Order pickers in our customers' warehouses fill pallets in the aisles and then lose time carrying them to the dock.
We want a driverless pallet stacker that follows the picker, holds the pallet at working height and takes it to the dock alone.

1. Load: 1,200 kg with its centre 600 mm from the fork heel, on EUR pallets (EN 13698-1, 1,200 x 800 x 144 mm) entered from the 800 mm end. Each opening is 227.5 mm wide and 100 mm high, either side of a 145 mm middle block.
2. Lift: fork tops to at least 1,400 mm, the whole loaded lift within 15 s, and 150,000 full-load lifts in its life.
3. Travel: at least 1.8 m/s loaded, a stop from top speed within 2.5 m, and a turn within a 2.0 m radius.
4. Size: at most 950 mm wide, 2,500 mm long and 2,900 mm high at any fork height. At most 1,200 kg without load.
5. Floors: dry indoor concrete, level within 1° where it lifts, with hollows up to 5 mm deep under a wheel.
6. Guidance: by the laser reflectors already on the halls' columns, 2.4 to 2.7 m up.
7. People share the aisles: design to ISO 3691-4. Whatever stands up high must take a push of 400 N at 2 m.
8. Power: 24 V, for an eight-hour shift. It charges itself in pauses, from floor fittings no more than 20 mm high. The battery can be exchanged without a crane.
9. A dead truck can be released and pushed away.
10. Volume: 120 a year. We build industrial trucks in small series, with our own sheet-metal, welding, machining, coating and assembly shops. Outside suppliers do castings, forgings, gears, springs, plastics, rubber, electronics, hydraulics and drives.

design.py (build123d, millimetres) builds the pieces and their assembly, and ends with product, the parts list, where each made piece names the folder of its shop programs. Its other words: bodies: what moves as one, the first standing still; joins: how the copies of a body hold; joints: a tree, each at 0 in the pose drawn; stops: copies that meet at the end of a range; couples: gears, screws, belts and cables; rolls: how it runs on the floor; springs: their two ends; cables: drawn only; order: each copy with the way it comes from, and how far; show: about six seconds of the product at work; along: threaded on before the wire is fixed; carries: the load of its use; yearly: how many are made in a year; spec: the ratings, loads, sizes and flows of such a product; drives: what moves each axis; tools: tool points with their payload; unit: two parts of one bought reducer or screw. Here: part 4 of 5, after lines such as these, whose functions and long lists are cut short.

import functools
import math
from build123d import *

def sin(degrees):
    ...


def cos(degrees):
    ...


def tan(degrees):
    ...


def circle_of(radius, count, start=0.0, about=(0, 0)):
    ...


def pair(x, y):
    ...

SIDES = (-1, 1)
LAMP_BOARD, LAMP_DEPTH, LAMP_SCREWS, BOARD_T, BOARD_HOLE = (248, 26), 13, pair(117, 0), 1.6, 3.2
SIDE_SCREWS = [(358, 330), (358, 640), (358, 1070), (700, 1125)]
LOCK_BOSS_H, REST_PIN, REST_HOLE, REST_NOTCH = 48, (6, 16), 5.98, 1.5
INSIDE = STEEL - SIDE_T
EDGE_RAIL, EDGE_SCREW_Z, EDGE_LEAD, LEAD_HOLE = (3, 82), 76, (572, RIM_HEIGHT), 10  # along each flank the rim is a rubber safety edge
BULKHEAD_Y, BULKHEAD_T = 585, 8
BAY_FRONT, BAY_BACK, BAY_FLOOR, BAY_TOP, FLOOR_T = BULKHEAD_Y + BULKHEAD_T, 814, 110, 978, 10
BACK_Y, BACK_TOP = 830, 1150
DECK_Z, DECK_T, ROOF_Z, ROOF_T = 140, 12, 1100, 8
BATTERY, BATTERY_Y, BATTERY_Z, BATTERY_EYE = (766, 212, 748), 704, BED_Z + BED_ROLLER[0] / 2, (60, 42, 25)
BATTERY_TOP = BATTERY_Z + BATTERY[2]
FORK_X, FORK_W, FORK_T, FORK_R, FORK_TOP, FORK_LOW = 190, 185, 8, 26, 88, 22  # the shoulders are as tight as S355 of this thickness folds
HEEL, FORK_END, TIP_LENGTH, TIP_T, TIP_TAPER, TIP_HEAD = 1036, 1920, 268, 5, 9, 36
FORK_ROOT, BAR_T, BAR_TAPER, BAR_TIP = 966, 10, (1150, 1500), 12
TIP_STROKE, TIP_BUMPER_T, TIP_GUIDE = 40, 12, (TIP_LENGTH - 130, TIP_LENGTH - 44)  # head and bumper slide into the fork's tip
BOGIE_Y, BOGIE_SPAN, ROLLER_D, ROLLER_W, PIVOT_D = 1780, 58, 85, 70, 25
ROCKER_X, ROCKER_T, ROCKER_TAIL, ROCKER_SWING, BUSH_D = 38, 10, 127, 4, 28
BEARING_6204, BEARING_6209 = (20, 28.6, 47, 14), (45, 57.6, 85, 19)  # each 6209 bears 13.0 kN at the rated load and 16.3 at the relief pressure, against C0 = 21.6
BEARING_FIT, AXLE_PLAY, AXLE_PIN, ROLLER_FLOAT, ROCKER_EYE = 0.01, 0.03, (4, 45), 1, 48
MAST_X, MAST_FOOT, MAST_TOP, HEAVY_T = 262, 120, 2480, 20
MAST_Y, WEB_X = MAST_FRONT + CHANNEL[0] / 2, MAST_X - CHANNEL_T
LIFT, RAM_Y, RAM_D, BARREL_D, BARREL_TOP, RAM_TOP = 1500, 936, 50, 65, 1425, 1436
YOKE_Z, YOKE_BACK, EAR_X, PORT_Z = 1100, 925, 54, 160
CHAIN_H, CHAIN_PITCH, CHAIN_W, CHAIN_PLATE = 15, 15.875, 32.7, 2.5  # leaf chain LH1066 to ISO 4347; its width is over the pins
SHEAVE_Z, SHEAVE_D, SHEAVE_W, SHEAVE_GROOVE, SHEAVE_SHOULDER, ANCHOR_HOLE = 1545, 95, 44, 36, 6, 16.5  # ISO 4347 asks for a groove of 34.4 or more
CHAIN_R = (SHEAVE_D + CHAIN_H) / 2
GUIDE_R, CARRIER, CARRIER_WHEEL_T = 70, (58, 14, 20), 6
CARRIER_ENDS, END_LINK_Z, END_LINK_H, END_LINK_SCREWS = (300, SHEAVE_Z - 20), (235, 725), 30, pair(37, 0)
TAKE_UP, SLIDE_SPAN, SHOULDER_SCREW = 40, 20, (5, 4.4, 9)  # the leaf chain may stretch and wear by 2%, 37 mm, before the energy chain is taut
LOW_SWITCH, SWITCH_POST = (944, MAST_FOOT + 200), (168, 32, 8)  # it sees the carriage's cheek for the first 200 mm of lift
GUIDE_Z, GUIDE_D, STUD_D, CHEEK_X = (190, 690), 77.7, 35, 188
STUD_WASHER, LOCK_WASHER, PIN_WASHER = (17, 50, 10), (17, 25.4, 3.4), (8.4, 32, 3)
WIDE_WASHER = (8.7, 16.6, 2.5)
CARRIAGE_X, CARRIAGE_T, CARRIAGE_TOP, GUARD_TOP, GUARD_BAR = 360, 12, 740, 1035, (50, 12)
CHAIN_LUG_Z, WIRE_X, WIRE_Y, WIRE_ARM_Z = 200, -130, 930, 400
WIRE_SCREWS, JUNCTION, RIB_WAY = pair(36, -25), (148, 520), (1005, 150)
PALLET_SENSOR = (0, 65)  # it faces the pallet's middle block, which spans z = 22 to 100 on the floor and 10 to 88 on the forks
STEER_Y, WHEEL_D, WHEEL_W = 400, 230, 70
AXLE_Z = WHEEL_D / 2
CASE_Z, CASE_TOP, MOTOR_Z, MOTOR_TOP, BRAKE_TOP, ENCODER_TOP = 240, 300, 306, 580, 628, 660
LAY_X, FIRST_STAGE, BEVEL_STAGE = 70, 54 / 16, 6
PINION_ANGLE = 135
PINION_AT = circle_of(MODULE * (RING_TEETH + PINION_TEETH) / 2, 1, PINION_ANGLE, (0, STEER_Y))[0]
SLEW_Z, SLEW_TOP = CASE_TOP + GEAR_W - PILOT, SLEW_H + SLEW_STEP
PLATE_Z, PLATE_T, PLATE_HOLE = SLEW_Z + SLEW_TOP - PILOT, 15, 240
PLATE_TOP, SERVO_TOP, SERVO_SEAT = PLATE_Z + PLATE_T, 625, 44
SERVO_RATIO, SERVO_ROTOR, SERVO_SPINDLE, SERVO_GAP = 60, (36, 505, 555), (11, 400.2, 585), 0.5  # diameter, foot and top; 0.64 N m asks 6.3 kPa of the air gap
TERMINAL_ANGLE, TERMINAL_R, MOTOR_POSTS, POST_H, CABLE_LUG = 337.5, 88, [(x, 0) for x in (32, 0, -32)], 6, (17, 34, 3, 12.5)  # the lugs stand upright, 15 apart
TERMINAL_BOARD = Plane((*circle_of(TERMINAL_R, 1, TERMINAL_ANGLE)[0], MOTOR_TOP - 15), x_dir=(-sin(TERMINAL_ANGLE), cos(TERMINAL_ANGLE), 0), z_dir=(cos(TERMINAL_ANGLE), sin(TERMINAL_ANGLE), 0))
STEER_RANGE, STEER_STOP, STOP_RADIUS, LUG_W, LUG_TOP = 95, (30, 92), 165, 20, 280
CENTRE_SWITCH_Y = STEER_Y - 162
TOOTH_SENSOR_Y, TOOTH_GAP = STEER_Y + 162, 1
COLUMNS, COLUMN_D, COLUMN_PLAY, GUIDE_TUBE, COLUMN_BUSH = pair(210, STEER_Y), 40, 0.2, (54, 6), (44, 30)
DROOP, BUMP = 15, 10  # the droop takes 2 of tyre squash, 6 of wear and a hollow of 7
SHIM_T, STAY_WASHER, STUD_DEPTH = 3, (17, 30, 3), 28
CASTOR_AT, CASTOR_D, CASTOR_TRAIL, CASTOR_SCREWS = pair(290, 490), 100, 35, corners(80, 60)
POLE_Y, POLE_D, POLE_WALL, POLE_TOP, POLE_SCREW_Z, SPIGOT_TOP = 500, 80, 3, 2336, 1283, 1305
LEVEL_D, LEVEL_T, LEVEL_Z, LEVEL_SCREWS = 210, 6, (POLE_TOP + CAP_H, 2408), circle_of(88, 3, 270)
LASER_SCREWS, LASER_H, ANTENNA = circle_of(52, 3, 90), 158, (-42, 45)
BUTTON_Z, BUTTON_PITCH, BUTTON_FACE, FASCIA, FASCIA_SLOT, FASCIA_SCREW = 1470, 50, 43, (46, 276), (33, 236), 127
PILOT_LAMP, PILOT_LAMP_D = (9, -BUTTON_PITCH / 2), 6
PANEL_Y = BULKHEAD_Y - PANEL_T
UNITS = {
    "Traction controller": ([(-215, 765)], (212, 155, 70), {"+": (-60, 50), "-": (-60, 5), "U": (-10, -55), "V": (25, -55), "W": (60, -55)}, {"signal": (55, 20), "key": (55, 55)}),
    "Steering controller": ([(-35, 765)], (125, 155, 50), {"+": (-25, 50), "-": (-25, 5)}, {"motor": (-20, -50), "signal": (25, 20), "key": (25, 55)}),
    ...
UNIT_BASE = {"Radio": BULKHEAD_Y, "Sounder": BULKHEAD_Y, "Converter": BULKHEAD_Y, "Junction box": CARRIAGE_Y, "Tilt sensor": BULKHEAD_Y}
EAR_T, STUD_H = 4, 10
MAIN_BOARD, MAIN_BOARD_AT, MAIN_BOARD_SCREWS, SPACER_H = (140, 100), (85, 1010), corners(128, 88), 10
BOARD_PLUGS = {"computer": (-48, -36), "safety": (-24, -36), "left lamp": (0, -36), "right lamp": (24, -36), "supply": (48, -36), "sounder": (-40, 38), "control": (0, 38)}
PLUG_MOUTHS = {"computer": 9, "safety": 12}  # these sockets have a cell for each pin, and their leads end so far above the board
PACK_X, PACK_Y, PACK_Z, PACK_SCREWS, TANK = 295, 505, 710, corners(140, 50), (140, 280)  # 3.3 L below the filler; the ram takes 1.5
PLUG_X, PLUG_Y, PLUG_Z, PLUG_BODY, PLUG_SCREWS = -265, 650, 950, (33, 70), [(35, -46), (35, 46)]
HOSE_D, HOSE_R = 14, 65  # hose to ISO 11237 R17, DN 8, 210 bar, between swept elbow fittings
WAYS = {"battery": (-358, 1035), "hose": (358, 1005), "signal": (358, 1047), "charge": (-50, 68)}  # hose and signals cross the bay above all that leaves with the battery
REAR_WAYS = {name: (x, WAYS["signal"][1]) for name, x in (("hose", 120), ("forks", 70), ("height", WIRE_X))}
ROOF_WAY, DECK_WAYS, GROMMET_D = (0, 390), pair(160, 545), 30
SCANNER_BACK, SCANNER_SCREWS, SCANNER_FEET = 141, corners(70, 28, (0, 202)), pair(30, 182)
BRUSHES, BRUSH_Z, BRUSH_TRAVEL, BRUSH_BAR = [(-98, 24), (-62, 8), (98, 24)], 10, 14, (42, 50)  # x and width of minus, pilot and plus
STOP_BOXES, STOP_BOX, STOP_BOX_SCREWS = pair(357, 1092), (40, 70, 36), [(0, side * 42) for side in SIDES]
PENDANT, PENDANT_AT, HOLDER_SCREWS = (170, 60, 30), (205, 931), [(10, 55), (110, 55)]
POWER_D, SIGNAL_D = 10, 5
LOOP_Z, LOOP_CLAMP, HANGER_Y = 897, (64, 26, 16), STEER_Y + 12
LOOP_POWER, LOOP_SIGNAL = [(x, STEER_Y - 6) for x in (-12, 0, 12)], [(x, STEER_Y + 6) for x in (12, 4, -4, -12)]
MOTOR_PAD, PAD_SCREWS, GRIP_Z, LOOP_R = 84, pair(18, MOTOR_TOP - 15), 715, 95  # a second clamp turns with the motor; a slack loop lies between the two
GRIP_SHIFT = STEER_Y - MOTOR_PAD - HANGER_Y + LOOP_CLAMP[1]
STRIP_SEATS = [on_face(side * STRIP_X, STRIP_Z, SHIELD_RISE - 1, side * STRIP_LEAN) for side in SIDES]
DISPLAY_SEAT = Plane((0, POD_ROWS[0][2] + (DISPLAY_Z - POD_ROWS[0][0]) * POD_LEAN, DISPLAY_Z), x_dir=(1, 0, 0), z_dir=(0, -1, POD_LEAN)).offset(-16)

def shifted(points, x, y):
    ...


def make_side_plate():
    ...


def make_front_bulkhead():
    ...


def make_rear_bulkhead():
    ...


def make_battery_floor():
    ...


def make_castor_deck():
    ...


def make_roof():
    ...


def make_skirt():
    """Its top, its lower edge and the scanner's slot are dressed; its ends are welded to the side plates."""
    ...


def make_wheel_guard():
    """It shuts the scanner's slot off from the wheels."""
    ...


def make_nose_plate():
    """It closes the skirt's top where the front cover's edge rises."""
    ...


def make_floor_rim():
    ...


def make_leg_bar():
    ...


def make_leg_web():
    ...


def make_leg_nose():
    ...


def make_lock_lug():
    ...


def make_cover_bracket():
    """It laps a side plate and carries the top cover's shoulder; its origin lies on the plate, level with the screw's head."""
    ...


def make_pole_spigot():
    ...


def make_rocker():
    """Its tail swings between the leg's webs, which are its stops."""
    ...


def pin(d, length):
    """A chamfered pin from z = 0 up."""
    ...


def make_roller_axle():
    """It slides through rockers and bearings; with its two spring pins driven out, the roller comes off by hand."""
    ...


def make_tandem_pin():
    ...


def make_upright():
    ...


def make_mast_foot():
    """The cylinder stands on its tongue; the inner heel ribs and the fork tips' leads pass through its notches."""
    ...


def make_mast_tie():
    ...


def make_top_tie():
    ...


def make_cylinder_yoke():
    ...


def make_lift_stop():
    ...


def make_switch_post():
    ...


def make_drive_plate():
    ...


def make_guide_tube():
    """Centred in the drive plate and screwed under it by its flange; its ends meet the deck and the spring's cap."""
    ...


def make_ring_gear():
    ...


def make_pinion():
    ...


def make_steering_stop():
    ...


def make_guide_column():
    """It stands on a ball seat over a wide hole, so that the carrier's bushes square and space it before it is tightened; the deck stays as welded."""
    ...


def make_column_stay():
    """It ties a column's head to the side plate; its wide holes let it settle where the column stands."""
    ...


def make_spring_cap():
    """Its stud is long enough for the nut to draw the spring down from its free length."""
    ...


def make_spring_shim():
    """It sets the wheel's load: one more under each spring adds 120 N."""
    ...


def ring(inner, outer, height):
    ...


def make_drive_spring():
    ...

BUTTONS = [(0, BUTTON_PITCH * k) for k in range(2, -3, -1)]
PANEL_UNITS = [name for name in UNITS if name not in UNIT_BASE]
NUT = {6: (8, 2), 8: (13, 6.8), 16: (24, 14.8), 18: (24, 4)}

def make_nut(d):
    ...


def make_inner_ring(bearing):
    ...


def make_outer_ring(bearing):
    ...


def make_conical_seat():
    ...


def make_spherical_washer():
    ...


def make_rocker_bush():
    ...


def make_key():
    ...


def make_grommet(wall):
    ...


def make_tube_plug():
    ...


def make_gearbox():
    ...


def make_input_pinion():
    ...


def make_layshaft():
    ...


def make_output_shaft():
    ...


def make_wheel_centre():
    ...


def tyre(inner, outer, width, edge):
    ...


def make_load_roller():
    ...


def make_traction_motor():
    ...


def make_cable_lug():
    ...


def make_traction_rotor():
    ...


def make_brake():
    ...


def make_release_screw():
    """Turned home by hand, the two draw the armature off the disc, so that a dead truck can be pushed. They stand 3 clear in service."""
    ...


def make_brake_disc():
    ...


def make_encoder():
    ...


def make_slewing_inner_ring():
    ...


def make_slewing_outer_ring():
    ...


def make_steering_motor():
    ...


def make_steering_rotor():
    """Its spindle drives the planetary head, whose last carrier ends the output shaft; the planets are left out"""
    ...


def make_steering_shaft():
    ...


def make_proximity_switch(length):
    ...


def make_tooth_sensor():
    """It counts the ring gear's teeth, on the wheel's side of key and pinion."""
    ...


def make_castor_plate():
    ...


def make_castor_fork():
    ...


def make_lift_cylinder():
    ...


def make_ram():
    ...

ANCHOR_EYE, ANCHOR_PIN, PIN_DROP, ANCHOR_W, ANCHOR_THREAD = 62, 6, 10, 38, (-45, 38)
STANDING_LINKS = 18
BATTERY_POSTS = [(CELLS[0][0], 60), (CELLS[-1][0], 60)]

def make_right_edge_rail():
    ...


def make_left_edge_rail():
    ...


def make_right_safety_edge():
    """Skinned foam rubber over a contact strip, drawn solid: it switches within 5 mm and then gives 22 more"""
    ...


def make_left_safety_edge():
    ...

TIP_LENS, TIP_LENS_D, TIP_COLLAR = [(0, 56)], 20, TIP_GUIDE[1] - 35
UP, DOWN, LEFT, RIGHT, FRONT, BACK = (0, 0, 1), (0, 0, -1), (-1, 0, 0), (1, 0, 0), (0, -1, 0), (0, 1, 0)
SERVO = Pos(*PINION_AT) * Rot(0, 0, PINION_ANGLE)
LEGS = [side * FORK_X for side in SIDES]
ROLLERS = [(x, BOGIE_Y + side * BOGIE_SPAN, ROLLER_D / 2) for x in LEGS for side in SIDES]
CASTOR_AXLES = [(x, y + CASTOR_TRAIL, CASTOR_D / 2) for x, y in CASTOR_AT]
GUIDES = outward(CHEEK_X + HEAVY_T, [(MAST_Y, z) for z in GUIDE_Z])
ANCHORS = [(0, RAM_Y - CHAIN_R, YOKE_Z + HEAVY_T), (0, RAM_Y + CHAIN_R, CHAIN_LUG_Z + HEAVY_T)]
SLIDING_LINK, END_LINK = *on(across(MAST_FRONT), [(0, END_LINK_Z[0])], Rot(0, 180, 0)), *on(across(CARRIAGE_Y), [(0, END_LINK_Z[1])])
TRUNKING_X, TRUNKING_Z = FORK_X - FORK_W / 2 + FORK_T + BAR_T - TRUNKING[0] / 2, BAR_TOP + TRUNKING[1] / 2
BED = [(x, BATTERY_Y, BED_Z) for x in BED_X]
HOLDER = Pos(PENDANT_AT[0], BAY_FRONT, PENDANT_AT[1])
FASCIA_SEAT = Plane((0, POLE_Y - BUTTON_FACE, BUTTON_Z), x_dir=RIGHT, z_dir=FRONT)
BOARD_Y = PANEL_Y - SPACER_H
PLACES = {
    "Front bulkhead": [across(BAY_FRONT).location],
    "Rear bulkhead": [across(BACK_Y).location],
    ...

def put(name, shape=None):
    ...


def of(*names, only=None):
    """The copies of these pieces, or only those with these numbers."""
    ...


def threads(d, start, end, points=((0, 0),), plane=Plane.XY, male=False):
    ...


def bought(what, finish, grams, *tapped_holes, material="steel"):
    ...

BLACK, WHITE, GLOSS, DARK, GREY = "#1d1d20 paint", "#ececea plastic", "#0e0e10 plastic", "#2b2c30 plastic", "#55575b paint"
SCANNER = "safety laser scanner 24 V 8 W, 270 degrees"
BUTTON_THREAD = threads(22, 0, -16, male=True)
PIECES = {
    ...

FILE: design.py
    "Contactor": bought("contactor 24 V 250 A, coil 8 W, with mirror contact", DARK, 640, material="PA6"),
    "Converter": bought("isolated DC converter 24 V to 24 V 240 W, fused", "aluminium", 400, material="aluminium"),
    "Computer": bought("vehicle computer 24 V 12 W", "aluminium", 900, material="aluminium"),
    "Safety controller": bought("safety controller 24 V 8 W, two channels, with speed and contactor monitors, brake output and CANopen", "#e8c21a plastic", 650, material="PC"),
    "Radio": bought("WLAN client 24 V 4 W", "aluminium", 250, material="aluminium"),
    "Sounder": bought("warning sounder 24 V 3 W", DARK, 200, material="ABS"),
    "Junction box": bought("sensor junction box, four M12 ports, 24 V", DARK, 120, material="PA6"),
    "Safety scanner": bought(SCANNER, DARK, 950, threads(5, 0, 10, SCANNER_SCREWS, Plane.XZ), material="aluminium"),
    "Scanner hood": bought(SCANNER, GLOSS, 250, material="PC"),
    "Navigation scanner": bought("laser navigation scanner 24 V 10 W, 360 degrees", "#5e6064 paint", 1400, threads(6, 0, 14, LASER_SCREWS), material="aluminium"),
    "Antenna": bought("WLAN rod antenna with M8 stud", "#b9babd plastic", 70, threads(8, 0, 14, male=True), material="ABS"),
    "Stop button": bought("emergency stop button 22 mm, two NC contacts, 24 V", "#c8281e plastic", 45, BUTTON_THREAD, material="PA6"),
    "Mode switch": bought("key switch 22 mm, off, manual and automatic, 24 V 10 A", GLOSS, 35, BUTTON_THREAD, material="PA6"),
    "Reset button": bought("lit push button 22 mm, blue, 24 V", "#5673c4 plastic", 30, BUTTON_THREAD, material="PA6"),
    "Push button": bought("steel push button 22 mm, 24 V", "stainless steel", 40, BUTTON_THREAD),
    "Button nut": bought("ring nut M22 x 1", DARK, 2, threads(22, 0, 5), material="PA6"),
    "Pilot lamp": bought("panel indicator 6 mm, 24 V 0.3 W", "#f0c8c0 plastic", 4, threads(6, 0, -12, male=True), material="brass"),
    "Pilot lamp nut": bought("panel nut M6, 8 across flats", "chrome", 0.5, threads(6, 0, NUT[6][1]), material="brass"),
    "Display": bought("status display 2.8 inch, 24 V 1 W", "#50535c plastic", 40, material="PC"),
}
for name in ("Lock screw", "Clip screw", "Top cover screw", "Button panel screw"):
    PIECES[name]["finish"] = "blackened steel"
for name, t, at in (("Drive plate", PLATE_T, (0, CENTRE_SWITCH_Y)), ("Carriage plate", CARRIAGE_T, PALLET_SENSOR), ("Switch post", SWITCH_POST[2], LOW_SWITCH)):
    PIECES[name]["threads"] = threads(18, 0, t, [at])


# Bodies, joins and joints

def evenly(first, second, how):
    """Joins each copy of the piece that has more copies to the copy of the other that it stands by."""
    many, few = sorted((of(first), of(second)), key=len, reverse=True)
    return [[copy, few[k * len(few) // len(many)], how] for k, copy in enumerate(many)]


WELDS = {  # MAG fillet welds
    "Front bulkhead": ["Side plate", "Battery floor", "Castor deck", "Roof", "Leg bar"],
    "Rear bulkhead": ["Side plate", "Battery floor", "Leg bar"],
    "Side plate": ["Battery floor", "Castor deck", "Roof", "Skirt", "Lock lug", "Cover bracket"],
    "Skirt": ["Castor deck", "Floor rim", "Nose plate"],
    "Castor deck": ["Wheel guard"],
    "Leg bar": ["Leg web", "Leg nose", "Battery floor"],
    "Roof": ["Pole spigot"],
    "Upright": ["Mast foot", "Top tie"],
    "Mast foot": ["Switch post"],
    "Crosshead": ["Sheave cheek"],
    "Carriage plate": ["Carriage cheek", "Heel rib", "Chain lug", "Wire arm", "Guard post", "Guard slat", "Fork"],
    "Guard rail": ["Guard post", "Guard slat"],
    "Fork": ["Fork tip", "Fork bar", "Heel rib", "Carriage cheek"],
}
PRESSED = {  # the anchor pins are riveted over as well
    "Rocker": ["Rocker bush"], "Roller axle": ["Axle pin"], "Load roller": ["Roller bearing outer"], "Guide tube": ["Column bush"],
    "Sheave sleeve": ["Sheave bearing inner"], "Sheave": ["Sheave bearing outer"], "Floor rim": ["Tube plug"], "Chain anchor": ["Anchor pin"], "Lock lug": ["Rest pin"],
}
BONDED = {"Front cover": ["Lock boss", "Left lamp", "Right lamp", "Grille", "Knuckle"], "Top cover": ["Left corner", "Right corner", "Pod", "Pole collar"], "Pod": ["Display"]}

JOINS = [
    *(join for how, table in (("weld", WELDS), ("press", PRESSED), ("glue", BONDED)) for first, others in table.items() for second in others for join in evenly(first, second, how)),
    *([upright, tie, "weld"] for upright in of("Upright") for tie in of("Mast tie")),
    ["Mast foot-1", "Mast tie-1", "weld"],
    *([web, "Front bulkhead-1", "weld"] for web in of("Leg web", only=(2, 4))),
    ["Cylinder yoke-1", "Mast tie-2", "weld"],
    *([copy, f"Rocker-{k // 4 * 2 + k % 2 + 1}", "press"] for k, copy in enumerate(of("Axle pin"))),
    *([insert, f"{'Left' if k < len(SIDE_SCREWS) else 'Right'} side cover-1", "press"] for k, insert in enumerate(of("Insert"))),  # knurled and set hot
    *([f"Trunking-{k}", f"Fork bar-{k + 1}", "glue"] for k in (1, 2)),
    *evenly("Buffer", "Retainer", "glue"),
    *([grommet, "Front bulkhead-1", "snap"] for grommet in of("Grommet", only=range(1, 5))),
    ["Grommet-5", "Roof-1", "snap"],
    ["Deck grommet-1", "Castor deck-1", "snap"],
    *evenly("Rear grommet", "Rear bulkhead", "snap"),
    ["Diffuser-1", "Left lamp-1", "glue"],
    ["Diffuser-2", "Right lamp-1", "glue"],
]

HANDS = {"left": 1, "right": 2}
BODIES = {
    "chassis": of("Front bulkhead"),
    "drive carrier": of("Drive plate", "Guide tube", "Column bush", "Slewing outer ring", "Slewing screw", "Steering motor", "Steering motor screw", "Steering stop",
                        "Steering stop screw", "Centre switch", "Flange screw", "Spring shim", "Tooth sensor", "Tooth sensor screw") + ["Sensor nut-1"],
    "drive unit": of("Gearbox", "Ring gear", "Slewing inner ring", "Ring screw", "Traction motor", "Motor screw", "Brake", "Brake screw", "Encoder", "Encoder screw",
                     "Cable strap", "Strap screw", "Cable lug", "Terminal screw", "Release screw") + ["Cable clamp-2", *of("Cable clamp screw", only=(3, 4))],
    "drive wheel": of("Output shaft", "Wheel centre", "Drive tyre", "Wheel screw"),
    "layshaft": of("Layshaft"),
    "traction rotor": of("Traction rotor", "Input pinion", "Brake disc"),
    "steering pinion": of("Steering shaft", "Pinion", "Key", "Pinion washer", "Pinion screw"),
    "steering rotor": of("Steering rotor"),
    "carriage": of("Carriage plate", "Carriage cheek", "Heel rib", "Chain lug", "Wire arm", "Guard post", "Guard rail", "Guard slat", "Fork", "Fork bar", "Fork tip", "Tip guide",
                   "Tip screw", "Roller stud", "Stud screw", "Stud washer", "Pallet sensor", "Junction box", "Trunking", "Wire end", "End link", "End link screw")
    + of("Chain anchor", "Anchor pin", "Lift chain", "Sensor nut", only=[2]) + of("Anchor nut", only=(3, 4)) + of("Fitting screw", only=(7, 8)),
    "ram": of("Ram", "Crosshead", "Ram screw", "Sheave cheek", "Chain guard", "Guard screw", "Sheave pin", "Sheave bearing inner", "Sheave sleeve", "Energy chain",
              "Pin washer", "Pin screw"),
    "sheave": of("Sheave", "Sheave bearing outer"),
    **{f"{hand} carrier wheel": [f"Carrier wheel-{k}"] for hand, k in HANDS.items()},
    "take-up": of("Sliding link"),
    "brushes": of("Charging brushes"),
    **{f"{hand} tip": of("Tip sensor", "Tip bumper", only=[k]) for hand, k in HANDS.items()},
    **{f"battery roller {k}": [copy] for k, copy in enumerate(of("Battery roller"), 1)},
    **{f"guide roller {k}": [f"Guide roller-{k}"] for k in range(1, 5)},
    **{f"{hand} castor": [f"Castor fork-{k}"] for hand, k in HANDS.items()},
    **{f"{hand} castor wheel": [f"Castor wheel-{k}"] for hand, k in HANDS.items()},
    **{f"{hand} tandem": of("Rocker", "Rocker bush", "Roller axle", "Bearing spacer", only=(2 * k - 1, 2 * k))
       + of("Roller bearing inner", "Roller spacer", "Axle pin", only=range(4 * k - 3, 4 * k + 1)) for hand, k in HANDS.items()},
    **{f"load roller {k}": [f"Load roller-{k}", *of("Roller bearing outer", only=(2 * k - 1, 2 * k))] for k in range(1, 5)},
}


def hinge(moves, on_body, at, axis, name=None, **more):
    return {"name": name or moves, "type": "hinge", "on": on_body, "moves": moves, "at": at, "axis": axis, **more}


JOINTS = [
    {"name": "suspension", "type": "slide", "on": "chassis", "moves": "drive carrier", "at": (*COLUMNS[0], PLATE_Z), "axis": UP, "range": (-DROOP, BUMP)},  # on both columns
    hinge("drive unit", "drive carrier", (0, STEER_Y, SLEW_Z + 16), UP, "steering", range=(-STEER_RANGE, STEER_RANGE)),
    hinge("drive wheel", "drive unit", (0, STEER_Y, AXLE_Z), RIGHT, "traction"),
    hinge("layshaft", "drive unit", (LAY_X, STEER_Y, CASE_Z), UP),
    hinge("traction rotor", "drive unit", (0, STEER_Y, MOTOR_Z), UP),
    hinge("steering pinion", "drive carrier", (*PINION_AT, PLATE_Z), UP),
    hinge("steering rotor", "drive carrier", (*PINION_AT, SERVO_ROTOR[1]), UP),
    {"name": "lift", "type": "slide", "on": "chassis", "moves": "carriage", "at": (0, MAST_Y, sum(GUIDE_Z) / 2), "axis": UP, "range": (0, LIFT)},
    {"name": "ram", "type": "slide", "on": "chassis", "moves": "ram", "at": (0, RAM_Y, BARREL_TOP), "axis": UP, "range": (0, LIFT / 2)},
    hinge("sheave", "ram", (0, RAM_Y, SHEAVE_Z), RIGHT),
    *(hinge(f"{hand} carrier wheel", "ram", place.position, RIGHT) for hand, place in zip(HANDS, PLACES["Carrier wheel"])),
    {"name": "take-up", "type": "slide", "on": "chassis", "moves": "take-up", "at": SLIDING_LINK.position, "axis": UP, "range": (0, TAKE_UP), "holds_by": "load"},
    {"name": "brushes", "type": "slide", "on": "chassis", "moves": "brushes", "at": (0, BATTERY_Y, BRUSH_BAR[0]), "axis": UP, "range": (0, BRUSH_TRAVEL), "holds_by": "load"},
    *({"name": f"{hand} tip", "type": "slide", "on": "carriage", "moves": f"{hand} tip", "at": (x, FORK_END + TIP_COLLAR, TIP_LENS[0][1]), "axis": FRONT, "range": (0, TIP_STROKE),
       "holds_by": "load"} for hand, x in zip(HANDS, LEGS)),
    *(hinge(f"battery roller {k}", "chassis", at, BACK) for k, at in enumerate(BED, 1)),
    *(hinge(f"guide roller {k}", "carriage", place.position, RIGHT) for k, place in enumerate(GUIDES, 1)),
    *(hinge(f"{hand} castor", "chassis", (*at, DECK_Z - 15), UP) for hand, at in zip(HANDS, CASTOR_AT)),
    *(hinge(f"{hand} castor wheel", f"{hand} castor", at, RIGHT) for hand, at in zip(HANDS, CASTOR_AXLES)),
    *(hinge(f"{hand} tandem", "chassis", (x, BOGIE_Y, ROLLER_D / 2), RIGHT, range=(-ROCKER_SWING, ROCKER_SWING)) for hand, x in zip(HANDS, LEGS)),
    *(hinge(f"load roller {k}", "left tandem" if at[0] < 0 else "right tandem", at, RIGHT) for k, at in enumerate(ROLLERS, 1)),
]


# Order of assembly

def fit(way, travel, *names):
    """One step: whole pieces by name, single copies, or a group."""
    return {"put": [copy for name in names for copy in (of(name) if name in PLACES else [name])], "from": way, "travel": travel}


def fit_along(name, travel=60, only=None, way=1, also=None):
    """The steps that bring copies in along their own z, as screws come."""
    steps = {}
    for k in only or range(1, len(PLACES[name]) + 1):
        axis = tuple(round(way * v, 4) + 0.0 for v in PLACES[name][k - 1].z_axis.direction)
        steps.setdefault(axis, []).extend(f"{piece}-{k}" for piece in (name, also) if piece)
    return [fit(axis, travel, *copies) for axis, copies in steps.items()]


def group(name, *steps):
    return {"group": name, "steps": steps}


def tandem_steps(hand, k):
    two, four = (2 * k - 1, 2 * k), range(4 * k - 3, 4 * k + 1)
    rollers = [group(f"roller {n}", fit(UP, 100, f"Load roller-{n}"), *fit_along("Roller bearing outer", 30, [2 * n - 1], also="Roller bearing inner"),
                     fit(RIGHT, 70, f"Bearing spacer-{n}"), *fit_along("Roller bearing outer", 30, [2 * n], also="Roller bearing inner")) for n in two]  # pressed by the outer rings
    return [
        *rollers,
        *(group(f"rocker {n}", fit(UP, 100, f"Rocker-{n}"), *fit_along("Rocker bush", 30, [n])) for n in two),
        group(f"{hand} tandem", fit(UP, 100, f"@rocker {two[0]}"), fit(RIGHT, 30, *of("Roller axle", only=two)), *fit_along("Axle pin", only=four[::2]),
              fit(RIGHT, 100, *of("Roller spacer", only=four[::2])), *(fit(RIGHT, 100, f"@roller {n}") for n in two), fit(RIGHT, 30, *of("Roller spacer", only=four[1::2])),
              fit(RIGHT, 30, f"@rocker {two[1]}"), *fit_along("Axle pin", only=four[1::2])),
        {"put": [f"@{hand} tandem"], "path": [(0, 20, 0), (0, 0, 120)]},
        fit(LEFT if hand == "left" else RIGHT, 160, f"Tandem pin-{k}"),
    ]


ORDER = [  # each weldment is machined, then powder coated with its seats and tracks masked, before anything is screwed, pressed or bonded to it
    fit(UP, 100, "Front bulkhead"), fit(BACK, 100, "Leg bar"), fit(UP, 100, "Leg web-1", "Leg web-3"), fit(UP, 100, "Leg web-2", "Leg web-4"), fit(UP, 100, "Leg nose"),
    fit(UP, 1100, "Battery floor"), fit(UP, 100, "Rear bulkhead"), fit(FRONT, 100, "Castor deck", "Roof"), fit(DOWN, 60, "Wheel guard"), fit(UP, 100, "Pole spigot"),
    fit(LEFT, 100, "Side plate-1"), fit(RIGHT, 100, "Side plate-2"), fit(FRONT, 100, "Lock lug"), fit(UP, 100, "Cover bracket"),
    fit(FRONT, 400, "Skirt"), fit(UP, 100, "Nose plate"), fit(FRONT, 200, "Floor rim"),
    group("mast", fit(UP, 100, "Mast foot"), fit(UP, 100, "Upright"), fit(FRONT, 100, "Mast tie", "Top tie"), fit(BACK, 200, "Cylinder yoke"), fit(UP, 100, "Switch post")),
    group("sheave head", fit(UP, 100, "Crosshead"), fit(UP, 60, "Sheave cheek")),
    *(group(f"{end} anchor", fit(UP, 60, f"Chain anchor-{k}", f"Lift chain-{k}"), fit(RIGHT, 50, f"Anchor pin-{k}"), fit(DOWN, 70, f"Anchor nut-{2 * k - 1}"))
      for k, end in enumerate(("mast", "carriage"), 1)),
    *(group(f"{hand} fork", fit(UP, 100, f"Fork-{k}"), fit(DOWN, 80, *of("Fork bar", only=(2 * k - 1, 2 * k))), fit(BACK, 100, f"Fork tip-{k}")) for hand, k in HANDS.items()),
    group("carriage", fit(UP, 100, "Carriage plate"), *(fit(DOWN, 100, f"@{hand} fork") for hand in HANDS), fit(FRONT, 100, "Carriage cheek", "Heel rib", "Chain lug", "Wire arm"),
          fit(BACK, 100, "Guard post", "Guard slat"), fit(UP, 100, "Guard rail"), fit(UP, 70, "@carriage anchor"), fit(DOWN, 60, "Anchor nut-4"),
          *fit_along("Roller stud", 40, also="Guide roller"), *fit_along("Stud washer", 20, way=-1), *fit_along("Stud screw", 40),
          fit(BACK, 150, "Tip guide", "Tip sensor", "Tip bumper"), *fit_along("Tip screw"), *fit_along("Pallet sensor"), fit(FRONT, 60, "Sensor nut-2"),
          fit(FRONT, 950, "Trunking"), fit(DOWN, 60, "Wire end"), fit(FRONT, 200, "Junction box", "End link"), *fit_along("Fitting screw", only=(7, 8)), *fit_along("End link screw")),
    *(group(f"{hand} guide", fit(UP, 100, f"Guide tube-{k}"), *fit_along("Column bush", 50, [2 * k - 1], -1), *fit_along("Column bush", 40, [2 * k])) for hand, k in HANDS.items()),
    group("drive carrier", fit(UP, 100, "Drive plate"), *(fit(DOWN, 170, f"@{hand} guide") for hand in HANDS), *fit_along("Flange screw"),
          fit(DOWN, 60, "Steering stop"), *fit_along("Steering stop screw")),
    *fit_along("Tube plug", 20), fit(LEFT, 150, "Left edge rail", "Left safety edge"), fit(RIGHT, 150, "Right edge rail", "Right safety edge"), *fit_along("Edge screw"),
    fit(BACK, 60, "Stop box", "Rear stop button"), *fit_along("Stop box screw"), fit(FRONT, 700, "Tilt sensor"), *fit_along("Fitting screw", only=(9, 10)),
    *fit_along("Rest pin", 30), *fit_along("Grommet", 30), *fit_along("Deck grommet", 30), *fit_along("Rear grommet", 30),
    *(step for hand, k in HANDS.items() for step in tandem_steps(hand, k)), *fit_along("Tandem set screw"),
    fit(DOWN, 160, "Castor plate", "Castor fork", "Castor wheel"),
    *({"put": of("Castor screw", only=only), "path": [(0, 0, -30), (side * 20, 0, 0), (0, 0, -130)]} for side, only in zip(SIDES, ((1, 2, 5, 6), (3, 4, 7, 8)))),
    group("left side", fit(UP, 100, "Left side cover"), *fit_along("Insert", only=range(1, 5))), fit(LEFT, 100, "@left side"),
    group("right side", fit(UP, 100, "Right side cover"), *fit_along("Insert", only=range(5, 9))), fit(RIGHT, 100, "@right side"), *fit_along("Side cover screw"),
    group("drive", fit(UP, 100, "Gearbox", "Input pinion", "Layshaft", "Output shaft"), fit(LEFT, 200, "Wheel centre", "Drive tyre"), *fit_along("Wheel screw"),
          fit(UP, 60, "Ring gear"), fit(UP, 60, "Slewing inner ring", "Slewing outer ring"), *fit_along("Ring screw", 80), fit(UP, 150, "@drive carrier"), *fit_along("Slewing screw"),
          fit(UP, 120, "Steering motor", "Steering rotor", "Steering shaft"), *fit_along("Steering motor screw", 30), fit((*circle_of(1, 1, PINION_ANGLE)[0], 0), 30, "Key"),
          fit(DOWN, 60, "Pinion"), fit(DOWN, 60, "Pinion washer"), *fit_along("Pinion screw"), *fit_along("Centre switch", 100), fit(UP, 40, "Sensor nut-1"),
          fit(UP, 120, "Traction motor", "Traction rotor"), *fit_along("Motor screw", 320), fit(UP, 100, "Brake", "Brake disc", "Release screw"), *fit_along("Brake screw", 80),
          fit(UP, 60, "Encoder"), *fit_along("Encoder screw"), fit(BACK, 60, "Tooth sensor"), *fit_along("Tooth sensor screw")),
    {"put": of("Conical seat", "Spherical washer"), "path": [(0, 0, 200), (0, -700, 0)]}, {"put": ["@drive"], "path": [(0, 0, 270), (0, -700, 0)]},
    {"put": of("Power pack"), "path": [(0, -5, 0), (0, 0, 110), (0, -700, 0)]}, *fit_along("Pack screw", 20),
    fit(UP, 360, "Guide column"), *fit_along("Lock washer", only=(9, 10)), *fit_along("Column screw"),
    fit(UP, 150, "Spring shim"), fit(UP, 150, "Drive spring"), fit(FRONT, 300, "Spring cap"), fit(UP, 20, "Column stay"), fit(UP, 60, "Spring stud"), fit(UP, 150, "Stay washer"),
    fit(UP, 150, "Spring nut"), *fit_along("Wide washer", 20, range(1, 5)), *fit_along("Stay screw", 30), *fit_along("Cable lug", 25), *fit_along("Terminal screw", 25),
    fit(BACK, 1200, "@mast"), *fit_along("Lock washer", only=range(1, 9)), *fit_along("Mast bolt"),
    fit(BACK, 200, "Height encoder", "Sliding link"), *fit_along("Height encoder screw"), *fit_along("Shoulder screw"), *fit_along("Low switch"), fit(LEFT, 60, "Sensor nut-3"),
    {"put": of("Lift cylinder", "Ram"), "path": [(0, 0, 25), (0, 200, 0)]}, *fit_along("Cylinder screw"),
    fit(UP, 2500, "@carriage"), fit(RIGHT, 80, "Lift stop-1"), fit(LEFT, 80, "Lift stop-2"), *fit_along("Lift stop screw"),
    fit(UP, 70, "@mast anchor"), {"put": ["Anchor nut-2"], "path": [(0, 0, -40), (120, 0, 0), (0, 0, 1600)]},
    group("sheave", fit(UP, 100, "Sheave"), *fit_along("Sheave bearing outer", 40, [1], also="Sheave bearing inner"), fit(RIGHT, 70, "Sheave sleeve"),
          *fit_along("Sheave bearing outer", 40, [2], also="Sheave bearing inner"), *fit_along("Carrier wheel", 20)),  # the press bears on both rings of a bearing at once
    fit(UP, 60, "@sheave head"), *fit_along("Ram screw", 220), fit(UP, 200, "@sheave"), fit(LEFT, 100, "Sheave pin"), *fit_along("Pin washer"), *fit_along("Pin screw"),
    {"put": of("Energy chain"), "in_place": "threaded"}, fit(UP, 60, "Chain guard"), *fit_along("Guard screw"),
    fit(FRONT, 700, "Radio", "Converter"), {"put": of("Sounder"), "path": [(0, -5, 0), (0, 0, 40), (0, -700, 0)]}, *fit_along("Fitting screw", only=range(1, 7)),
    group("panel", fit(UP, 100, "Electrical panel"), fit(FRONT, 100, *PANEL_UNITS), *fit_along("Controller screw"), *fit_along("Board spacer"),
          fit(FRONT, 100, "Distribution board"), *fit_along("Board screw")),
    fit(FRONT, 700, "@panel"), *fit_along("Panel screw"),
    fit(DOWN, 60, "Cable hanger"), {"put": of("Hanger screw"), "path": [(0, 0, -40), (80, 0, 0), (0, -500, 0)]},
    fit(FRONT, 400, "Cable clamp-1"), *fit_along("Cable clamp screw", only=(1, 2)),
    group("cable strap", fit(UP, 100, "Cable strap"), fit(BACK, 60, "Cable clamp-2"), *fit_along("Cable clamp screw", only=(3, 4))), fit(FRONT, 400, "@cable strap"), *fit_along("Strap screw"),
    group("scanner", fit(UP, 100, "Scanner bracket"), fit(FRONT, 60, "Safety scanner", "Scanner hood"), *fit_along("Scanner screw")),
    fit(UP, 200, "@scanner"), *fit_along("Bracket screw"),
    fit(BACK, 60, "Battery socket", "Battery plug"), {"put": of("Socket screw"), "path": [(0, 90, 0), (0, 0, 400)]},
    fit(DOWN, 120, "Battery roller", "Battery roller axle"), *fit_along("Bed screw"), fit(DOWN, 120, "Charging contacts", "Charging brushes"), *fit_along("Contact screw"),
    {"put": of("Pendant holder", "Pendant"), "path": [(0, 20, 0), (0, 0, 400)]}, {"put": of("Holder screw"), "path": [(0, 90, 0), (0, 0, 400)]},
    fit(LEFT, 850, "Battery tray", "Battery cells"), fit(LEFT, 160, "Battery clamp-1"), fit(RIGHT, 160, "Battery clamp-2"), *fit_along("Wide washer", 20, (5, 6)), *fit_along("Clamp screw", 30),
    *(group(f"{hand} retainer", fit(UP, 100, f"Retainer-{k}"), *fit_along("Buffer", 20, (2 * k - 1, 2 * k), -1)) for hand, k in HANDS.items()),
    fit(LEFT, 80, "@left retainer"), fit(RIGHT, 80, "@right retainer"), *fit_along("Retainer screw"),
    group("top cover", fit(UP, 100, "Top cover"), fit(DOWN, 60, "Left corner", "Right corner"), fit(UP, 60, "Pole collar"), fit((0, -1, 1), 100, "Pod"), *fit_along("Display")),
    fit(UP, 300, "@top cover"), *fit_along("Top cover sleeve"), *fit_along("Top cover washer"), *fit_along("Top cover screw"),
    group("buttons", fit(UP, 100, "Button panel"), fit(FRONT, 80, "Stop button", "Mode switch", "Reset button", "Push button", "Pilot lamp"), fit(BACK, 60, "Button nut", "Pilot lamp nut")),
    group("navigation head", fit(UP, 100, "Levelling plate"), fit(UP, 60, "Navigation scanner"), *fit_along("Navigation screw")),
    group("pole", fit(UP, 100, "Pole"), fit(FRONT, 80, "@buttons"), *fit_along("Button panel screw"), fit(UP, 60, "Pole cap"), *fit_along("Pole screw", only=(3, 4)),
          fit(UP, 60, "Head plate"), *fit_along("Head screw"), fit(DOWN, 40, "Antenna"), *fit_along("Antenna nut"),
          *fit_along("Levelling screw", 80), *fit_along("Levelling nut", 80, (1, 2, 3)),
          *fit_along("Levelling nut", 80, (4, 5, 6)), fit(UP, 60, "@navigation head"), *fit_along("Levelling nut", 30, (7, 8, 9))),
    fit(UP, 250, "@pole"), *fit_along("Pole screw", only=(1, 2)),
    *(group(f"{hand} lamp", fit(UP, 100, f"{hand.title()} lamp"), *fit_along("Diffuser", 30, [k]), *fit_along("Lamp board", 30, [k], -1), *fit_along("Lamp screw", 30, (2 * k - 1, 2 * k)))
      for hand, k in HANDS.items()),
    group("front cover", fit(UP, 100, "Front cover"), *fit_along("Lock boss", 30, way=-1), fit(BACK, 200, "@left lamp"), fit(BACK, 200, "@right lamp"), fit(BACK, 200, "Grille"),
          *fit_along("Knuckle", 30)),
    {"put": ["@front cover"], "path": [(0, 0, REST_NOTCH + 0.1), (0, -400, 0)]}, *fit_along("Cover sleeve"), *fit_along("Cover washer"), *fit_along("Lock screw"),
    *fit_along("Cover clip"), *fit_along("Clip screw"),
]


# Cables, hose and the running chain

RED, BLUE, ORANGE, SHEATH = "red plastic", "blue plastic", "orange plastic", "black rubber"


def lead(d, finish, *runs, bend=None):
    """Each run is a body and the corners of the way along it, rounded to the cable's bend; between runs it hangs free."""
    through = []
    for body, *points in runs:
        points = [Vector(p) for p in points]
        ways = [(b - a).normalized() for a, b in zip(points, points[1:])]
        through.append([body, points[0], ways[0]])
        for point, before, after in zip(points[1:], ways, ways[1:]):
            reach = (bend or 3.4 * d) * tan(before.get_angle(after) / 2)
            through += [[body, point - before * reach, before], [body, point + after * reach, after]]
        through.append([body, points[-1], ways[-1]])
    return {"d": d, "finish": finish, "through": through}


def port(name, terminal, copy=1):
    if name == "board":
        return MAIN_BOARD_AT[0] + BOARD_PLUGS[terminal][0], BOARD_Y - BOARD_T - PLUG_MOUTHS.get(terminal, 0), MAIN_BOARD_AT[1] + BOARD_PLUGS[terminal][1]
    centres, size, studs, sockets = UNITS[name]
    (x, z), (u, v) = centres[copy - 1], (studs | sockets)[terminal]
    return x + u, UNIT_BASE.get(name, PANEL_Y) - size[2] - STUD_H, z + v


def safety(socket):
    return port("Safety controller", socket)


def ahead(point, y):
    return point[0], y, point[2]


def leaving(point, y):
    return point, ahead(point, y)

def jumper(d, finish, start, end, y):
    return lead(d, finish, ("chassis", *leaving(start, y), ahead(end, y), end))


def over_sheave(x, radius):
    return [["ram", (x, RAM_Y - radius * cos(a), SHEAVE_Z + radius * sin(a)), (0, sin(a), cos(a))] for a in range(0, 181, 45)]


def to_drive_unit(d, finish, start, drop, height, end):
    """Clamped on the chassis and on the motor. One slack turn, 530 to 660 mm long, lies between the clamps and takes the steering and the suspension by bending."""
    (x, y), terminal = drop, (end[0], STEER_Y + end[1], end[2])
    fixed = lead(d, finish, ("chassis", *leaving(start, y), (start[0], y, height), (x, y, height), (x, y, LOOP_Z - 10)))
    radius, middle = LOOP_R + x, (LOOP_Z + GRIP_Z) / 2 + STEER_Y - y
    loop = [[body, (radius * sin(a), STEER_Y - MOTOR_PAD + radius * cos(a), middle + (180 - a) / 6), (cos(a), -sin(a), -0.15)]
            for body, a in (("chassis", 70), ("chassis", 160), ("drive unit", 270))]
    grip = (x, y + GRIP_SHIFT)
    over = [(*grip, GRIP_Z - 32), (*terminal[:2], GRIP_Z - 32)] if d < POWER_D else [(*grip, GRIP_Z - 30), (*terminal[:2], terminal[2] + 25)]
    turning = lead(d, finish, ("drive unit", (*grip, GRIP_Z + 10), *over, terminal))
    return fixed | {"through": fixed["through"] + loop + turning["through"]}


def from_battery(post, rise, finish):
    x, y, z = post[0], BATTERY_Y + post[1], PLUG_Z + rise
    return lead(POWER_D, finish, ("chassis", (x, y, BATTERY_TOP + 12), (x, y, z), *[(-375, y, z)] * (x > 0), (-375, PLUG_Y, z), (PLUG_X - 60, PLUG_Y, z)))


def from_socket(rise, finish, end):
    x, z, way = PLUG_X + 122 - rise, PLUG_Z + rise, (WAYS["battery"][0], PLUG_Y, WAYS["battery"][1] - rise)
    return lead(POWER_D, finish, ("chassis", (PLUG_X + 80, PLUG_Y, z), (x, PLUG_Y, z), (x, *way[1:]), *leaving(way, 446 + rise), ahead(end, 446 + rise), end))


def from_collector(d, step, aside, finish, end):
    (x, z), (u, y) = shifted([WAYS["charge"]], aside, -step)[0], shifted(DECK_WAYS, -step, -aside)[0]
    riser, front = -250 - step, 425 - aside
    return lead(d, finish, ("chassis", (x, BATTERY_Y - 50, z), (x, y, z), (u, y, z), (u, y, 220 - step), (riser, y, 220 - step),
                            (riser, y, 440), (riser, front, 600), (riser, front, 680), ahead(end, front), end))


def to_fork_tip(side):
    x, mouth, top = side * TRUNKING_X, FORK_ROOT - 10, (JUNCTION[0] + side * 8, RIB_WAY[0], JUNCTION[1] - 39)
    return lead(4, SHEATH, ("carriage", top, (top[0], *RIB_WAY), (x, *RIB_WAY), (x, mouth, FORK_TOP + 27), (x, mouth, TRUNKING_Z), (x, FORK_END - 5, TRUNKING_Z),
                            (side * FORK_X, FORK_END + 100, 55), (side * FORK_X, FORK_END + TIP_GUIDE[0], 55)))


def down_the_pole(d, x, end, *top):
    return lead(d, SHEATH, ("chassis", *top, (x, POLE_Y + 20, ROOF_Z - 22), (x, 470, ROOF_Z - 22), ahead(end, 455), end))


def from_steering_motor(side, d, end, z, y):
    socket = (SERVO * Pos(side * 14, 0, SERVO_TOP + STUD_H)).position
    return lead(d, SHEATH, ("drive carrier", socket, (socket.X, socket.Y, z), (socket.X, 485, z)), ("chassis", (socket.X, y, 690), (socket.X, y, end[2] + 20), ahead(end, y), end))


def to_lamp(seat, start):
    back = -LAMP_DEPTH - BOARD_T
    return lead(SIGNAL_D, SHEATH, ("chassis", *leaving(start, 350), seat.offset(back - 60).origin, seat.offset(back).origin))


def to_mast(start, y, lane, drop, *onward):
    """Through both bulkheads, over the battery; lane is its place in the grommet."""
    x, z = WAYS["signal"][0] + 7 * lane, WAYS["signal"][1]
    return "chassis", *leaving(start, y), (180, y, z), (x, y, z), (x, 660 + 10 * lane, z), (drop, 660 + 10 * lane, z), (drop, onward[0][1], z), *onward


def to_bay(socket, y, lane, rise, depth, *onward):
    """Through the front bulkhead, above or below the mast's leads."""
    x, z = WAYS["signal"][0] + 7 * lane, WAYS["signal"][1] + rise
    return lead(SIGNAL_D, SHEATH, ("chassis", *leaving(safety(socket), y), (180, y, z), (x, y, z), (x, depth, z), *onward))


def to_safety_edge(side, hand):
    (y, z), (x, way), socket = EDGE_LEAD, shifted(DECK_WAYS, 0, 9)[1], safety(f"{hand} edge")
    run = [(INSIDE, y, z), (364, y, z), (364, y, 118), (x + 40, y, 118), (x, way, 118), (x, way, 260), (205, 565, 310), (205, 565, 664), (205, 434, 664), (205, 434, socket[2])]
    return lead(4, SHEATH, ("chassis", *((side * u, v, w) for u, v, w in run), *leaving(socket, 434)[::-1]))


def fork_sensor_lead():
    drop, radius = REAR_WAYS["forks"][0] - 4, GUIDE_R + 5.5
    fixed = lead(SIGNAL_D, SHEATH, to_mast(safety("forks"), 455, 0, drop, (drop, 885, 135), (20, 872, 135)),
                 ("take-up", (0, RAM_Y - radius, END_LINK_Z[0] - END_LINK_H), (0, RAM_Y - radius, END_LINK_Z[0])))
    moving = lead(SIGNAL_D, SHEATH, ("carriage", *((u, RAM_Y + radius, v) for u, v in ((0, CARRIAGE_TOP), (0, 690), (JUNCTION[0], 690), (JUNCTION[0], JUNCTION[1] + 39)))))
    return fixed | {"through": fixed["through"] + over_sheave(0, radius) + moving["through"]}


def carrier_bands():
    """The energy chain's side bands, from each end link to the links that ride with the crosshead."""
    width, height, _ = CARRIER
    return [{"d": height, "finish": DARK, "through": [[body, (x, y, link + END_LINK_H / 2), UP], ["ram", (x, y, end), UP]]}
            for body, side, link, end in zip(("take-up", "carriage"), SIDES, END_LINK_Z, CARRIER_ENDS) for x, y in pair((width - height) / 2, RAM_Y + side * (GUIDE_R + height / 2))]


TRACTION_SIGNAL, STEERING_SIGNAL, PUMP_SIGNAL = (port(f"{name} controller", "signal") for name in ("Traction", "Steering", "Pump"))
BUTTON_BACKS = [(0, POLE_Y - BUTTON_FACE + 42, BUTTON_Z + z) for _, z in BUTTONS]
(HOSE_X, HOSE_Z), (DROP_X, DROP_Z), SWITCH_DROP = WAYS["hose"], REAR_WAYS["hose"], REAR_WAYS["forks"][0] + 4
PALLET_OUTLET = HEEL - 42
LUG_MOUTH = CABLE_LUG[1], POST_H + CABLE_LUG[3] / 2 + 0.5
PENDANT_END, PENDANT_SOCKET, HOLDER_OUTLET = (tuple(HOLDER.position + (x, EAR_T + PENDANT[1] / 2, z)) for x, z in ((0, 15), (-25, 15), (-38, PENDANT[2] - 3)))

CABLES = [
    *({"d": CHAIN_H - 1, "finish": "blackened steel", "through": [  # the leaf chain's two packs of plates
        ["chassis", (x, ANCHORS[0][1], ANCHORS[0][2] + ANCHOR_EYE + STANDING_LINKS * CHAIN_PITCH), UP], *over_sheave(x, CHAIN_R),
        ["carriage", (x, ANCHORS[1][1], ANCHORS[1][2] + ANCHOR_EYE + STANDING_LINKS * CHAIN_PITCH), DOWN]]} for x in (-CHAIN_H / 2, CHAIN_H / 2)),
    lead(HOSE_D, SHEATH, ("chassis", *leaving((PACK_X + 30, PACK_Y - 70, PACK_Z), 355), (HOSE_X, 355, PACK_Z + 130), (HOSE_X, 355, HOSE_Z), (HOSE_X, 730, HOSE_Z), (DROP_X, 730, DROP_Z),
                          (DROP_X, RAM_Y, DROP_Z), (DROP_X, RAM_Y, PORT_Z), (40, RAM_Y, PORT_Z)), bend=HOSE_R),  # pressure hose
    {"d": 1, "finish": "steel", "through": [["chassis", (WIRE_X, WIRE_Y, MAST_FOOT + 100), UP], ["carriage", (WIRE_X, WIRE_Y, WIRE_ARM_Z - 12), UP]]},  # the height encoder's wire
    from_battery(BATTERY_POSTS[1], 6, RED), from_battery(BATTERY_POSTS[0], -6, SHEATH),
    from_socket(6, RED, port("Main fuse", "in")), from_socket(-6, SHEATH, port("Traction controller", "-")),
    from_collector(POWER_D, -6, 0, RED, port("Contactor", "in", 3)), from_collector(POWER_D, 6, 0, SHEATH, port("Traction controller", "-")),
    from_collector(4, 0, 9, BLUE, safety("dock")),
    jumper(POWER_D, RED, port("Contactor", "out", 3), port("Main fuse", "charge"), 435),
    jumper(POWER_D, RED, port("Main fuse", "out"), port("Contactor", "in", 1), 455),
    jumper(POWER_D, RED, port("Contactor", "out", 1), port("Contactor", "in", 2), 455),
    jumper(POWER_D, RED, port("Contactor", "out", 2), port("Traction controller", "+"), 450),
    jumper(POWER_D, RED, port("Contactor", "out", 2), port("Branch fuse", "in"), 450),
    *(jumper(POWER_D, RED, port("Branch fuse", name.lower()), port(f"{name} controller", "+"), 462) for name in ("Steering", "Pump")),
    *(jumper(d, finish, port(f"{a} controller", pole), port(f"{b} controller", pole), y)
      for pole, d, finish, y in (("-", POWER_D, SHEATH, 462), ("key", SIGNAL_D, RED, 476)) for a, b in (("Traction", "Steering"), ("Steering", "Pump"))),
    *(to_drive_unit(POWER_D, ORANGE, port("Traction controller", phase), LOOP_POWER[k], 970 - 12 * k, tuple(TERMINAL_BOARD.from_local_coords((x, *LUG_MOUTH))))
      for k, (phase, (x, _)) in enumerate(zip("UVW", MOTOR_POSTS))),
    to_drive_unit(SIGNAL_D, BLUE, safety("brake"), LOOP_SIGNAL[0], 948, (*circle_of(48, 1, 30)[0], BRAKE_TOP)),
    to_drive_unit(SIGNAL_D, BLUE, safety("speed"), LOOP_SIGNAL[1], 941, (8, 0, ENCODER_TOP)),
    to_drive_unit(SIGNAL_D, SHEATH, TRACTION_SIGNAL, LOOP_SIGNAL[2], 934, (-8, 0, ENCODER_TOP)),
    to_drive_unit(SIGNAL_D, SHEATH, TRACTION_SIGNAL, LOOP_SIGNAL[3], 927, (*circle_of(69, 1, 180)[0], MOTOR_TOP)),
    from_steering_motor(-1, 7, port("Steering controller", "motor"), 662, 466), from_steering_motor(1, SIGNAL_D, STEERING_SIGNAL, 660, 448),
    from_steering_motor(1, SIGNAL_D, safety("angle"), 654, 440),
    lead(SIGNAL_D, SHEATH, ("drive carrier", (0, CENTRE_SWITCH_Y, 384), (0, CENTRE_SWITCH_Y, 420)),
         ("chassis", (170, 300, 620), (170, 300, 860), (170, 440, safety("centre")[2]), *leaving(safety("centre"), 440)[::-1])),
    jumper(POWER_D, RED, port("Pump controller", "M+"), (PACK_X - 18, PACK_Y - 70, PACK_Z + 160), 380),
    jumper(POWER_D, SHEATH, port("Pump controller", "M-"), (PACK_X + 18, PACK_Y - 70, PACK_Z + 130), 380),
    jumper(SIGNAL_D, BLUE, PUMP_SIGNAL, (PACK_X - 25, PACK_Y - 120, PACK_Z), 350),
    lead(SIGNAL_D, SHEATH, to_mast(PUMP_SIGNAL, 410, -1, WIRE_X, (WIRE_X, WIRE_Y - 40, MAST_FOOT + 85))),
    lead(SIGNAL_D, SHEATH, to_mast(safety("height"), 440, 1, SWITCH_DROP, (SWITCH_DROP, 875, LOW_SWITCH[1]), (CHEEK_X - 43, 875, LOW_SWITCH[1]), (CHEEK_X - 43, LOW_SWITCH[0] - 6, LOW_SWITCH[1]))),
    *(jumper(SIGNAL_D, finish, start, end, y) for finish, start, end, y in (
        (RED, port("Converter", "in"), port("Pump controller", "key"), 425),
        (SHEATH, port("Pump controller", "-"), port("Converter", "in"), 435),
        (SHEATH, port("Converter", "out"), port("board", "supply"), 500),
        (SHEATH, port("board", "computer"), port("Computer", "supply"), 465),
        (SHEATH, port("board", "safety"), safety("supply"), 475),
        (SHEATH, port("board", "control"), port("Computer", "bus"), 445),
        (BLUE, safety("bus"), port("Computer", "bus"), 432),
        (BLUE, port("Computer", "bus"), TRACTION_SIGNAL, 415),
        (BLUE, TRACTION_SIGNAL, STEERING_SIGNAL, 478),
        (BLUE, STEERING_SIGNAL, PUMP_SIGNAL, 478),
        (BLUE, port("Computer", "radio"), port("Radio", "data"), 425),
        *((BLUE, safety(f"{what} {k}"), port("Contactor", what, k), y - 6 * k) for what, y in (("coil", 478), ("mirror", 450)) for k in (1, 2, 3)),
    )),
    *(to_safety_edge(side, hand) for side, hand in zip(SIDES, HANDS)),
    *(to_bay(f"{hand} stop", 424 + 3 * side, side / 2, 7, 630 + 10 * side, (x, 690, z), (x, BAY_BACK, z)) for side, hand, (x, z) in zip(SIDES, HANDS, STOP_BOXES)),
    to_bay("pendant", 462, 0, -7, HOLDER_OUTLET[1], (*HOLDER_OUTLET[:2], WAYS["signal"][1] - 7), HOLDER_OUTLET),
    lead(SIGNAL_D, SHEATH, ("chassis", PENDANT_SOCKET, PENDANT_END)),  # the coils of the pendant's 3 m lead are left out
    lead(SIGNAL_D, SHEATH, ("chassis", *leaving(port("Tilt sensor", "out"), 463), (-326, 463, 540), (-326, 463, safety("tilt")[2]), *leaving(safety("tilt"), 463)[::-1])),
    lead(SIGNAL_D, SHEATH, ("drive carrier", (0, TOOTH_SENSOR_Y, PLATE_Z), (0, TOOTH_SENSOR_Y, 420)),
         ("chassis", (150, 500, 560), (150, 500, 640), (160, 446, 700), (160, 446, safety("ring")[2]), *leaving(safety("ring"), 446)[::-1])),
    lead(SIGNAL_D, SHEATH, ("chassis", *leaving(port("board", "sounder"), 403), (port("Sounder", "in")[0], 403, 1020), ahead(port("Sounder", "in"), 403), port("Sounder", "in"))),
    lead(6, SHEATH, ("chassis", (0, 110, 232), (0, 110, 256), (0, 195, 256), (0, 195, 420), (-170, 260, 700), (-170, 260, 880), *leaving(safety("scanner"), 280)[::-1])),
    lead(SIGNAL_D, SHEATH, ("chassis", DISPLAY_SEAT.origin, DISPLAY_SEAT.offset(-50).origin, (*ROOF_WAY, 1135), (*ROOF_WAY, 1060), *leaving(port("Computer", "display"), ROOF_WAY[1])[::-1])),
    *(to_lamp(seat, port("board", f"{hand} lamp")) for seat, hand in zip(STRIP_SEATS, HANDS)),
    down_the_pole(SIGNAL_D, 0, safety("stop"), *leaving(BUTTON_BACKS[0], POLE_Y + 20)),
    *(jumper(3, BLUE, a, b, POLE_Y + 12) for a, b in zip(BUTTON_BACKS, BUTTON_BACKS[1:])),
    jumper(2, BLUE, BUTTON_BACKS[2], tuple(FASCIA_SEAT.from_local_coords((*PILOT_LAMP, -18))), POLE_Y + 7),
    *(down_the_pole(SIGNAL_D, x, end, *leaving((x, *BUTTON_BACKS[1][1:]), POLE_Y + 20)) for x, end in ((-6, port("Main fuse", "control")), (6, port("Converter", "in")))),  # key switch
    down_the_pole(SIGNAL_D, 12, port("Computer", "laser"), (0, POLE_Y, LEVEL_Z[1] + LEVEL_T - 16), (0, POLE_Y, 2250), (12, POLE_Y + 20, 2100)),
    down_the_pole(3, -12, port("Radio", "aerial"), *((ANTENNA[0], POLE_Y + ANTENNA[1], LEVEL_Z[0] + rise) for rise in (14, 27)),
                  (-5, POLE_Y + 6, LEVEL_Z[0] + 27), (-5, POLE_Y + 6, 2250), (-12, POLE_Y + 20, 2100)),
    fork_sensor_lead(),
    *carrier_bands(),
    *(to_fork_tip(side) for side in SIDES),
    lead(4, SHEATH, ("carriage", (JUNCTION[0] - 21, RIB_WAY[0], JUNCTION[1]), (80, PALLET_OUTLET, JUNCTION[1]), (80, PALLET_OUTLET, PALLET_SENSOR[1]),
                     (PALLET_SENSOR[0] + 6, PALLET_OUTLET, PALLET_SENSOR[1]))),
]


if __name__ == "__main__":
    assembly = Compound(children=[
        *put("Front bulkhead", make_front_bulkhead()),  # Front bulkhead
        *put("Rear bulkhead", make_rear_bulkhead()),  # Rear bulkhead
        *put("Side plate", make_side_plate()),  # Side plate
        *put("Battery floor", make_battery_floor()),  # Battery floor
        *put("Castor deck", make_castor_deck()),  # Castor deck
        *put("Roof", make_roof()),  # Roof
        *put("Skirt", make_skirt()),  # Skirt
        *put("Floor rim", make_floor_rim()),  # Floor rim
        *put("Tube plug", make_tube_plug()),  # Tube plug
        *put("Left edge rail", make_left_edge_rail()),  # Left edge rail
        *put("Right edge rail", make_right_edge_rail()),  # Right edge rail
        *put("Left safety edge", make_left_safety_edge()),  # Left safety edge
        *put("Right safety edge", make_right_safety_edge()),  # Right safety edge
        *put("Edge screw"),  # Edge screw
        *put("Leg bar", make_leg_bar()),  # Leg bar
        *put("Leg web", make_leg_web()),  # Leg web
        *put("Leg nose", make_leg_nose()),  # Leg nose
        *put("Wheel guard", make_wheel_guard()),  # Wheel guard
        *put("Nose plate", make_nose_plate()),  # Nose plate
        *put("Lock lug", make_lock_lug()),  # Lock lug
        *put("Rest pin", pin(*REST_PIN)),  # Rest pin
        *put("Cover bracket", make_cover_bracket()),  # Cover bracket
        *put("Pole spigot", make_pole_spigot()),  # Pole spigot
        *put("Grommet", make_grommet(BULKHEAD_T)),  # Grommet
        *put("Deck grommet", make_grommet(DECK_T)),  # Deck grommet
        *put("Rear grommet", make_grommet(BACK_Y - BAY_BACK)),  # Rear grommet
        *put("Rocker", make_rocker()),  # Rocker
        *put("Rocker bush", make_rocker_bush()),  # Rocker bush
        *put("Roller axle", make_roller_axle()),  # Roller axle
        *put("Axle pin", ring(2.4, *AXLE_PIN)),  # Axle pin
        *put("Bearing spacer", ring(20.2, 28, ROLLER_W - 2 * BEARING_6204[3])),  # Bearing spacer
        *put("Load roller", make_load_roller()),  # Load roller
        *put("Roller bearing inner", make_inner_ring(BEARING_6204)),  # Roller bearing inner
        *put("Roller bearing outer", make_outer_ring(BEARING_6204)),  # Roller bearing outer
        *put("Roller spacer", ring(20.2, 28, ROCKER_X - (ROLLER_W + ROLLER_FLOAT) / 2)),  # Roller spacer
        *put("Tandem pin", make_tandem_pin()),  # Tandem pin
        *put("Tandem set screw"),  # Tandem set screw
        *put("Castor plate", make_castor_plate()),  # Castor plate
        *put("Castor fork", make_castor_fork()),  # Castor fork
        *put("Castor wheel", tyre(12.1, CASTOR_D, 40, 6)),  # Castor wheel
        *put("Castor screw"),  # Castor screw
        *put("Drive plate", make_drive_plate()),  # Drive plate
        *put("Guide tube", make_guide_tube()),  # Guide tube
        *put("Flange screw"),  # Flange screw
        *put("Column bush", ring(COLUMN_D, *COLUMN_BUSH)),  # Column bush
        *put("Conical seat", make_conical_seat()),  # Conical seat
        *put("Spherical washer", make_spherical_washer()),  # Spherical washer
        *put("Guide column", make_guide_column()),  # Guide column
        *put("Column screw"),  # Column screw
        *put("Spring cap", make_spring_cap()),  # Spring cap
        *put("Column stay", make_column_stay()),  # Column stay
        *put("Stay screw"),  # Stay screw
        *put("Wide washer", ring(*WIDE_WASHER)),  # Wide washer
        *put("Spring stud"),  # Spring stud
        *put("Stay washer", ring(*STAY_WASHER)),  # Stay washer
        *put("Spring nut", make_nut(16)),  # Spring nut
        *put("Spring shim", make_spring_shim()),  # Spring shim
        *put("Drive spring", make_drive_spring()),  # Drive spring
        *put("Slewing outer ring", make_slewing_outer_ring()),  # Slewing outer ring
        *put("Slewing inner ring", make_slewing_inner_ring()),  # Slewing inner ring
        *put("Slewing screw"),  # Slewing screw
        *put("Ring gear", make_ring_gear()),  # Ring gear
        *put("Ring screw"),  # Ring screw
        *put("Gearbox", make_gearbox()),  # Gearbox
        *put("Input pinion", make_input_pinion()),  # Input pinion
        *put("Layshaft", make_layshaft()),  # Layshaft
        *put("Output shaft", make_output_shaft()),  # Output shaft
        *put("Wheel centre", make_wheel_centre()),  # Wheel centre
        *put("Drive tyre", tyre(180, WHEEL_D, WHEEL_W, 8)),  # Drive tyre
        *put("Wheel screw"),  # Wheel screw
        *put("Traction motor", make_traction_motor()),  # Traction motor
        *put("Traction rotor", make_traction_rotor()),  # Traction rotor
        *put("Motor screw"),  # Motor screw
        *put("Cable lug", make_cable_lug()),  # Cable lug
        *put("Terminal screw"),  # Terminal screw
        *put("Brake", make_brake()),  # Brake
        *put("Brake disc", make_brake_disc()),  # Brake disc
        *put("Brake screw"),  # Brake screw
        *put("Release screw", make_release_screw()),  # Release screw
        *put("Encoder", make_encoder()),  # Encoder
        *put("Encoder screw"),  # Encoder screw
        *put("Steering motor", make_steering_motor()),  # Steering motor
        *put("Steering rotor", make_steering_rotor()),  # Steering rotor
        *put("Steering shaft", make_steering_shaft()),  # Steering shaft
        *put("Steering motor screw"),  # Steering motor screw
        *put("Pinion", make_pinion()),  # Pinion
        *put("Key", make_key()),  # Key
        *put("Pinion washer", ring(6.4, 35, 3)),  # Pinion washer
        *put("Pinion screw"),  # Pinion screw
        *put("Steering stop", make_steering_stop()),  # Steering stop
        *put("Steering stop screw"),  # Steering stop screw
        *put("Centre switch", make_proximity_switch(100)),  # Centre switch
        *put("Tooth sensor", make_tooth_sensor()),  # Tooth sensor
        *put("Tooth sensor screw"),  # Tooth sensor screw
        *put("Upright", make_upright()),  # Upright
        *put("Mast foot", make_mast_foot()),  # Mast foot
        *put("Mast tie", make_mast_tie()),  # Mast tie
        *put("Top tie", make_top_tie()),  # Top tie
        *put("Cylinder yoke", make_cylinder_yoke()),  # Cylinder yoke
        *put("Switch post", make_switch_post()),  # Switch post
        *put("Low switch", make_proximity_switch(45)),  # Low switch
        *put("Mast bolt"),  # Mast bolt
        *put("Lock washer", ring(*LOCK_WASHER)),  # Lock washer
        *put("Lift stop", make_lift_stop()),  # Lift stop
        *put("Lift stop screw"),  # Lift stop screw
        *put("Lift cylinder", make_lift_cylinder()),  # Lift cylinder
        *put("Ram", make_ram()),  # Ram
        *put("Cylinder screw"),  # Cylinder screw
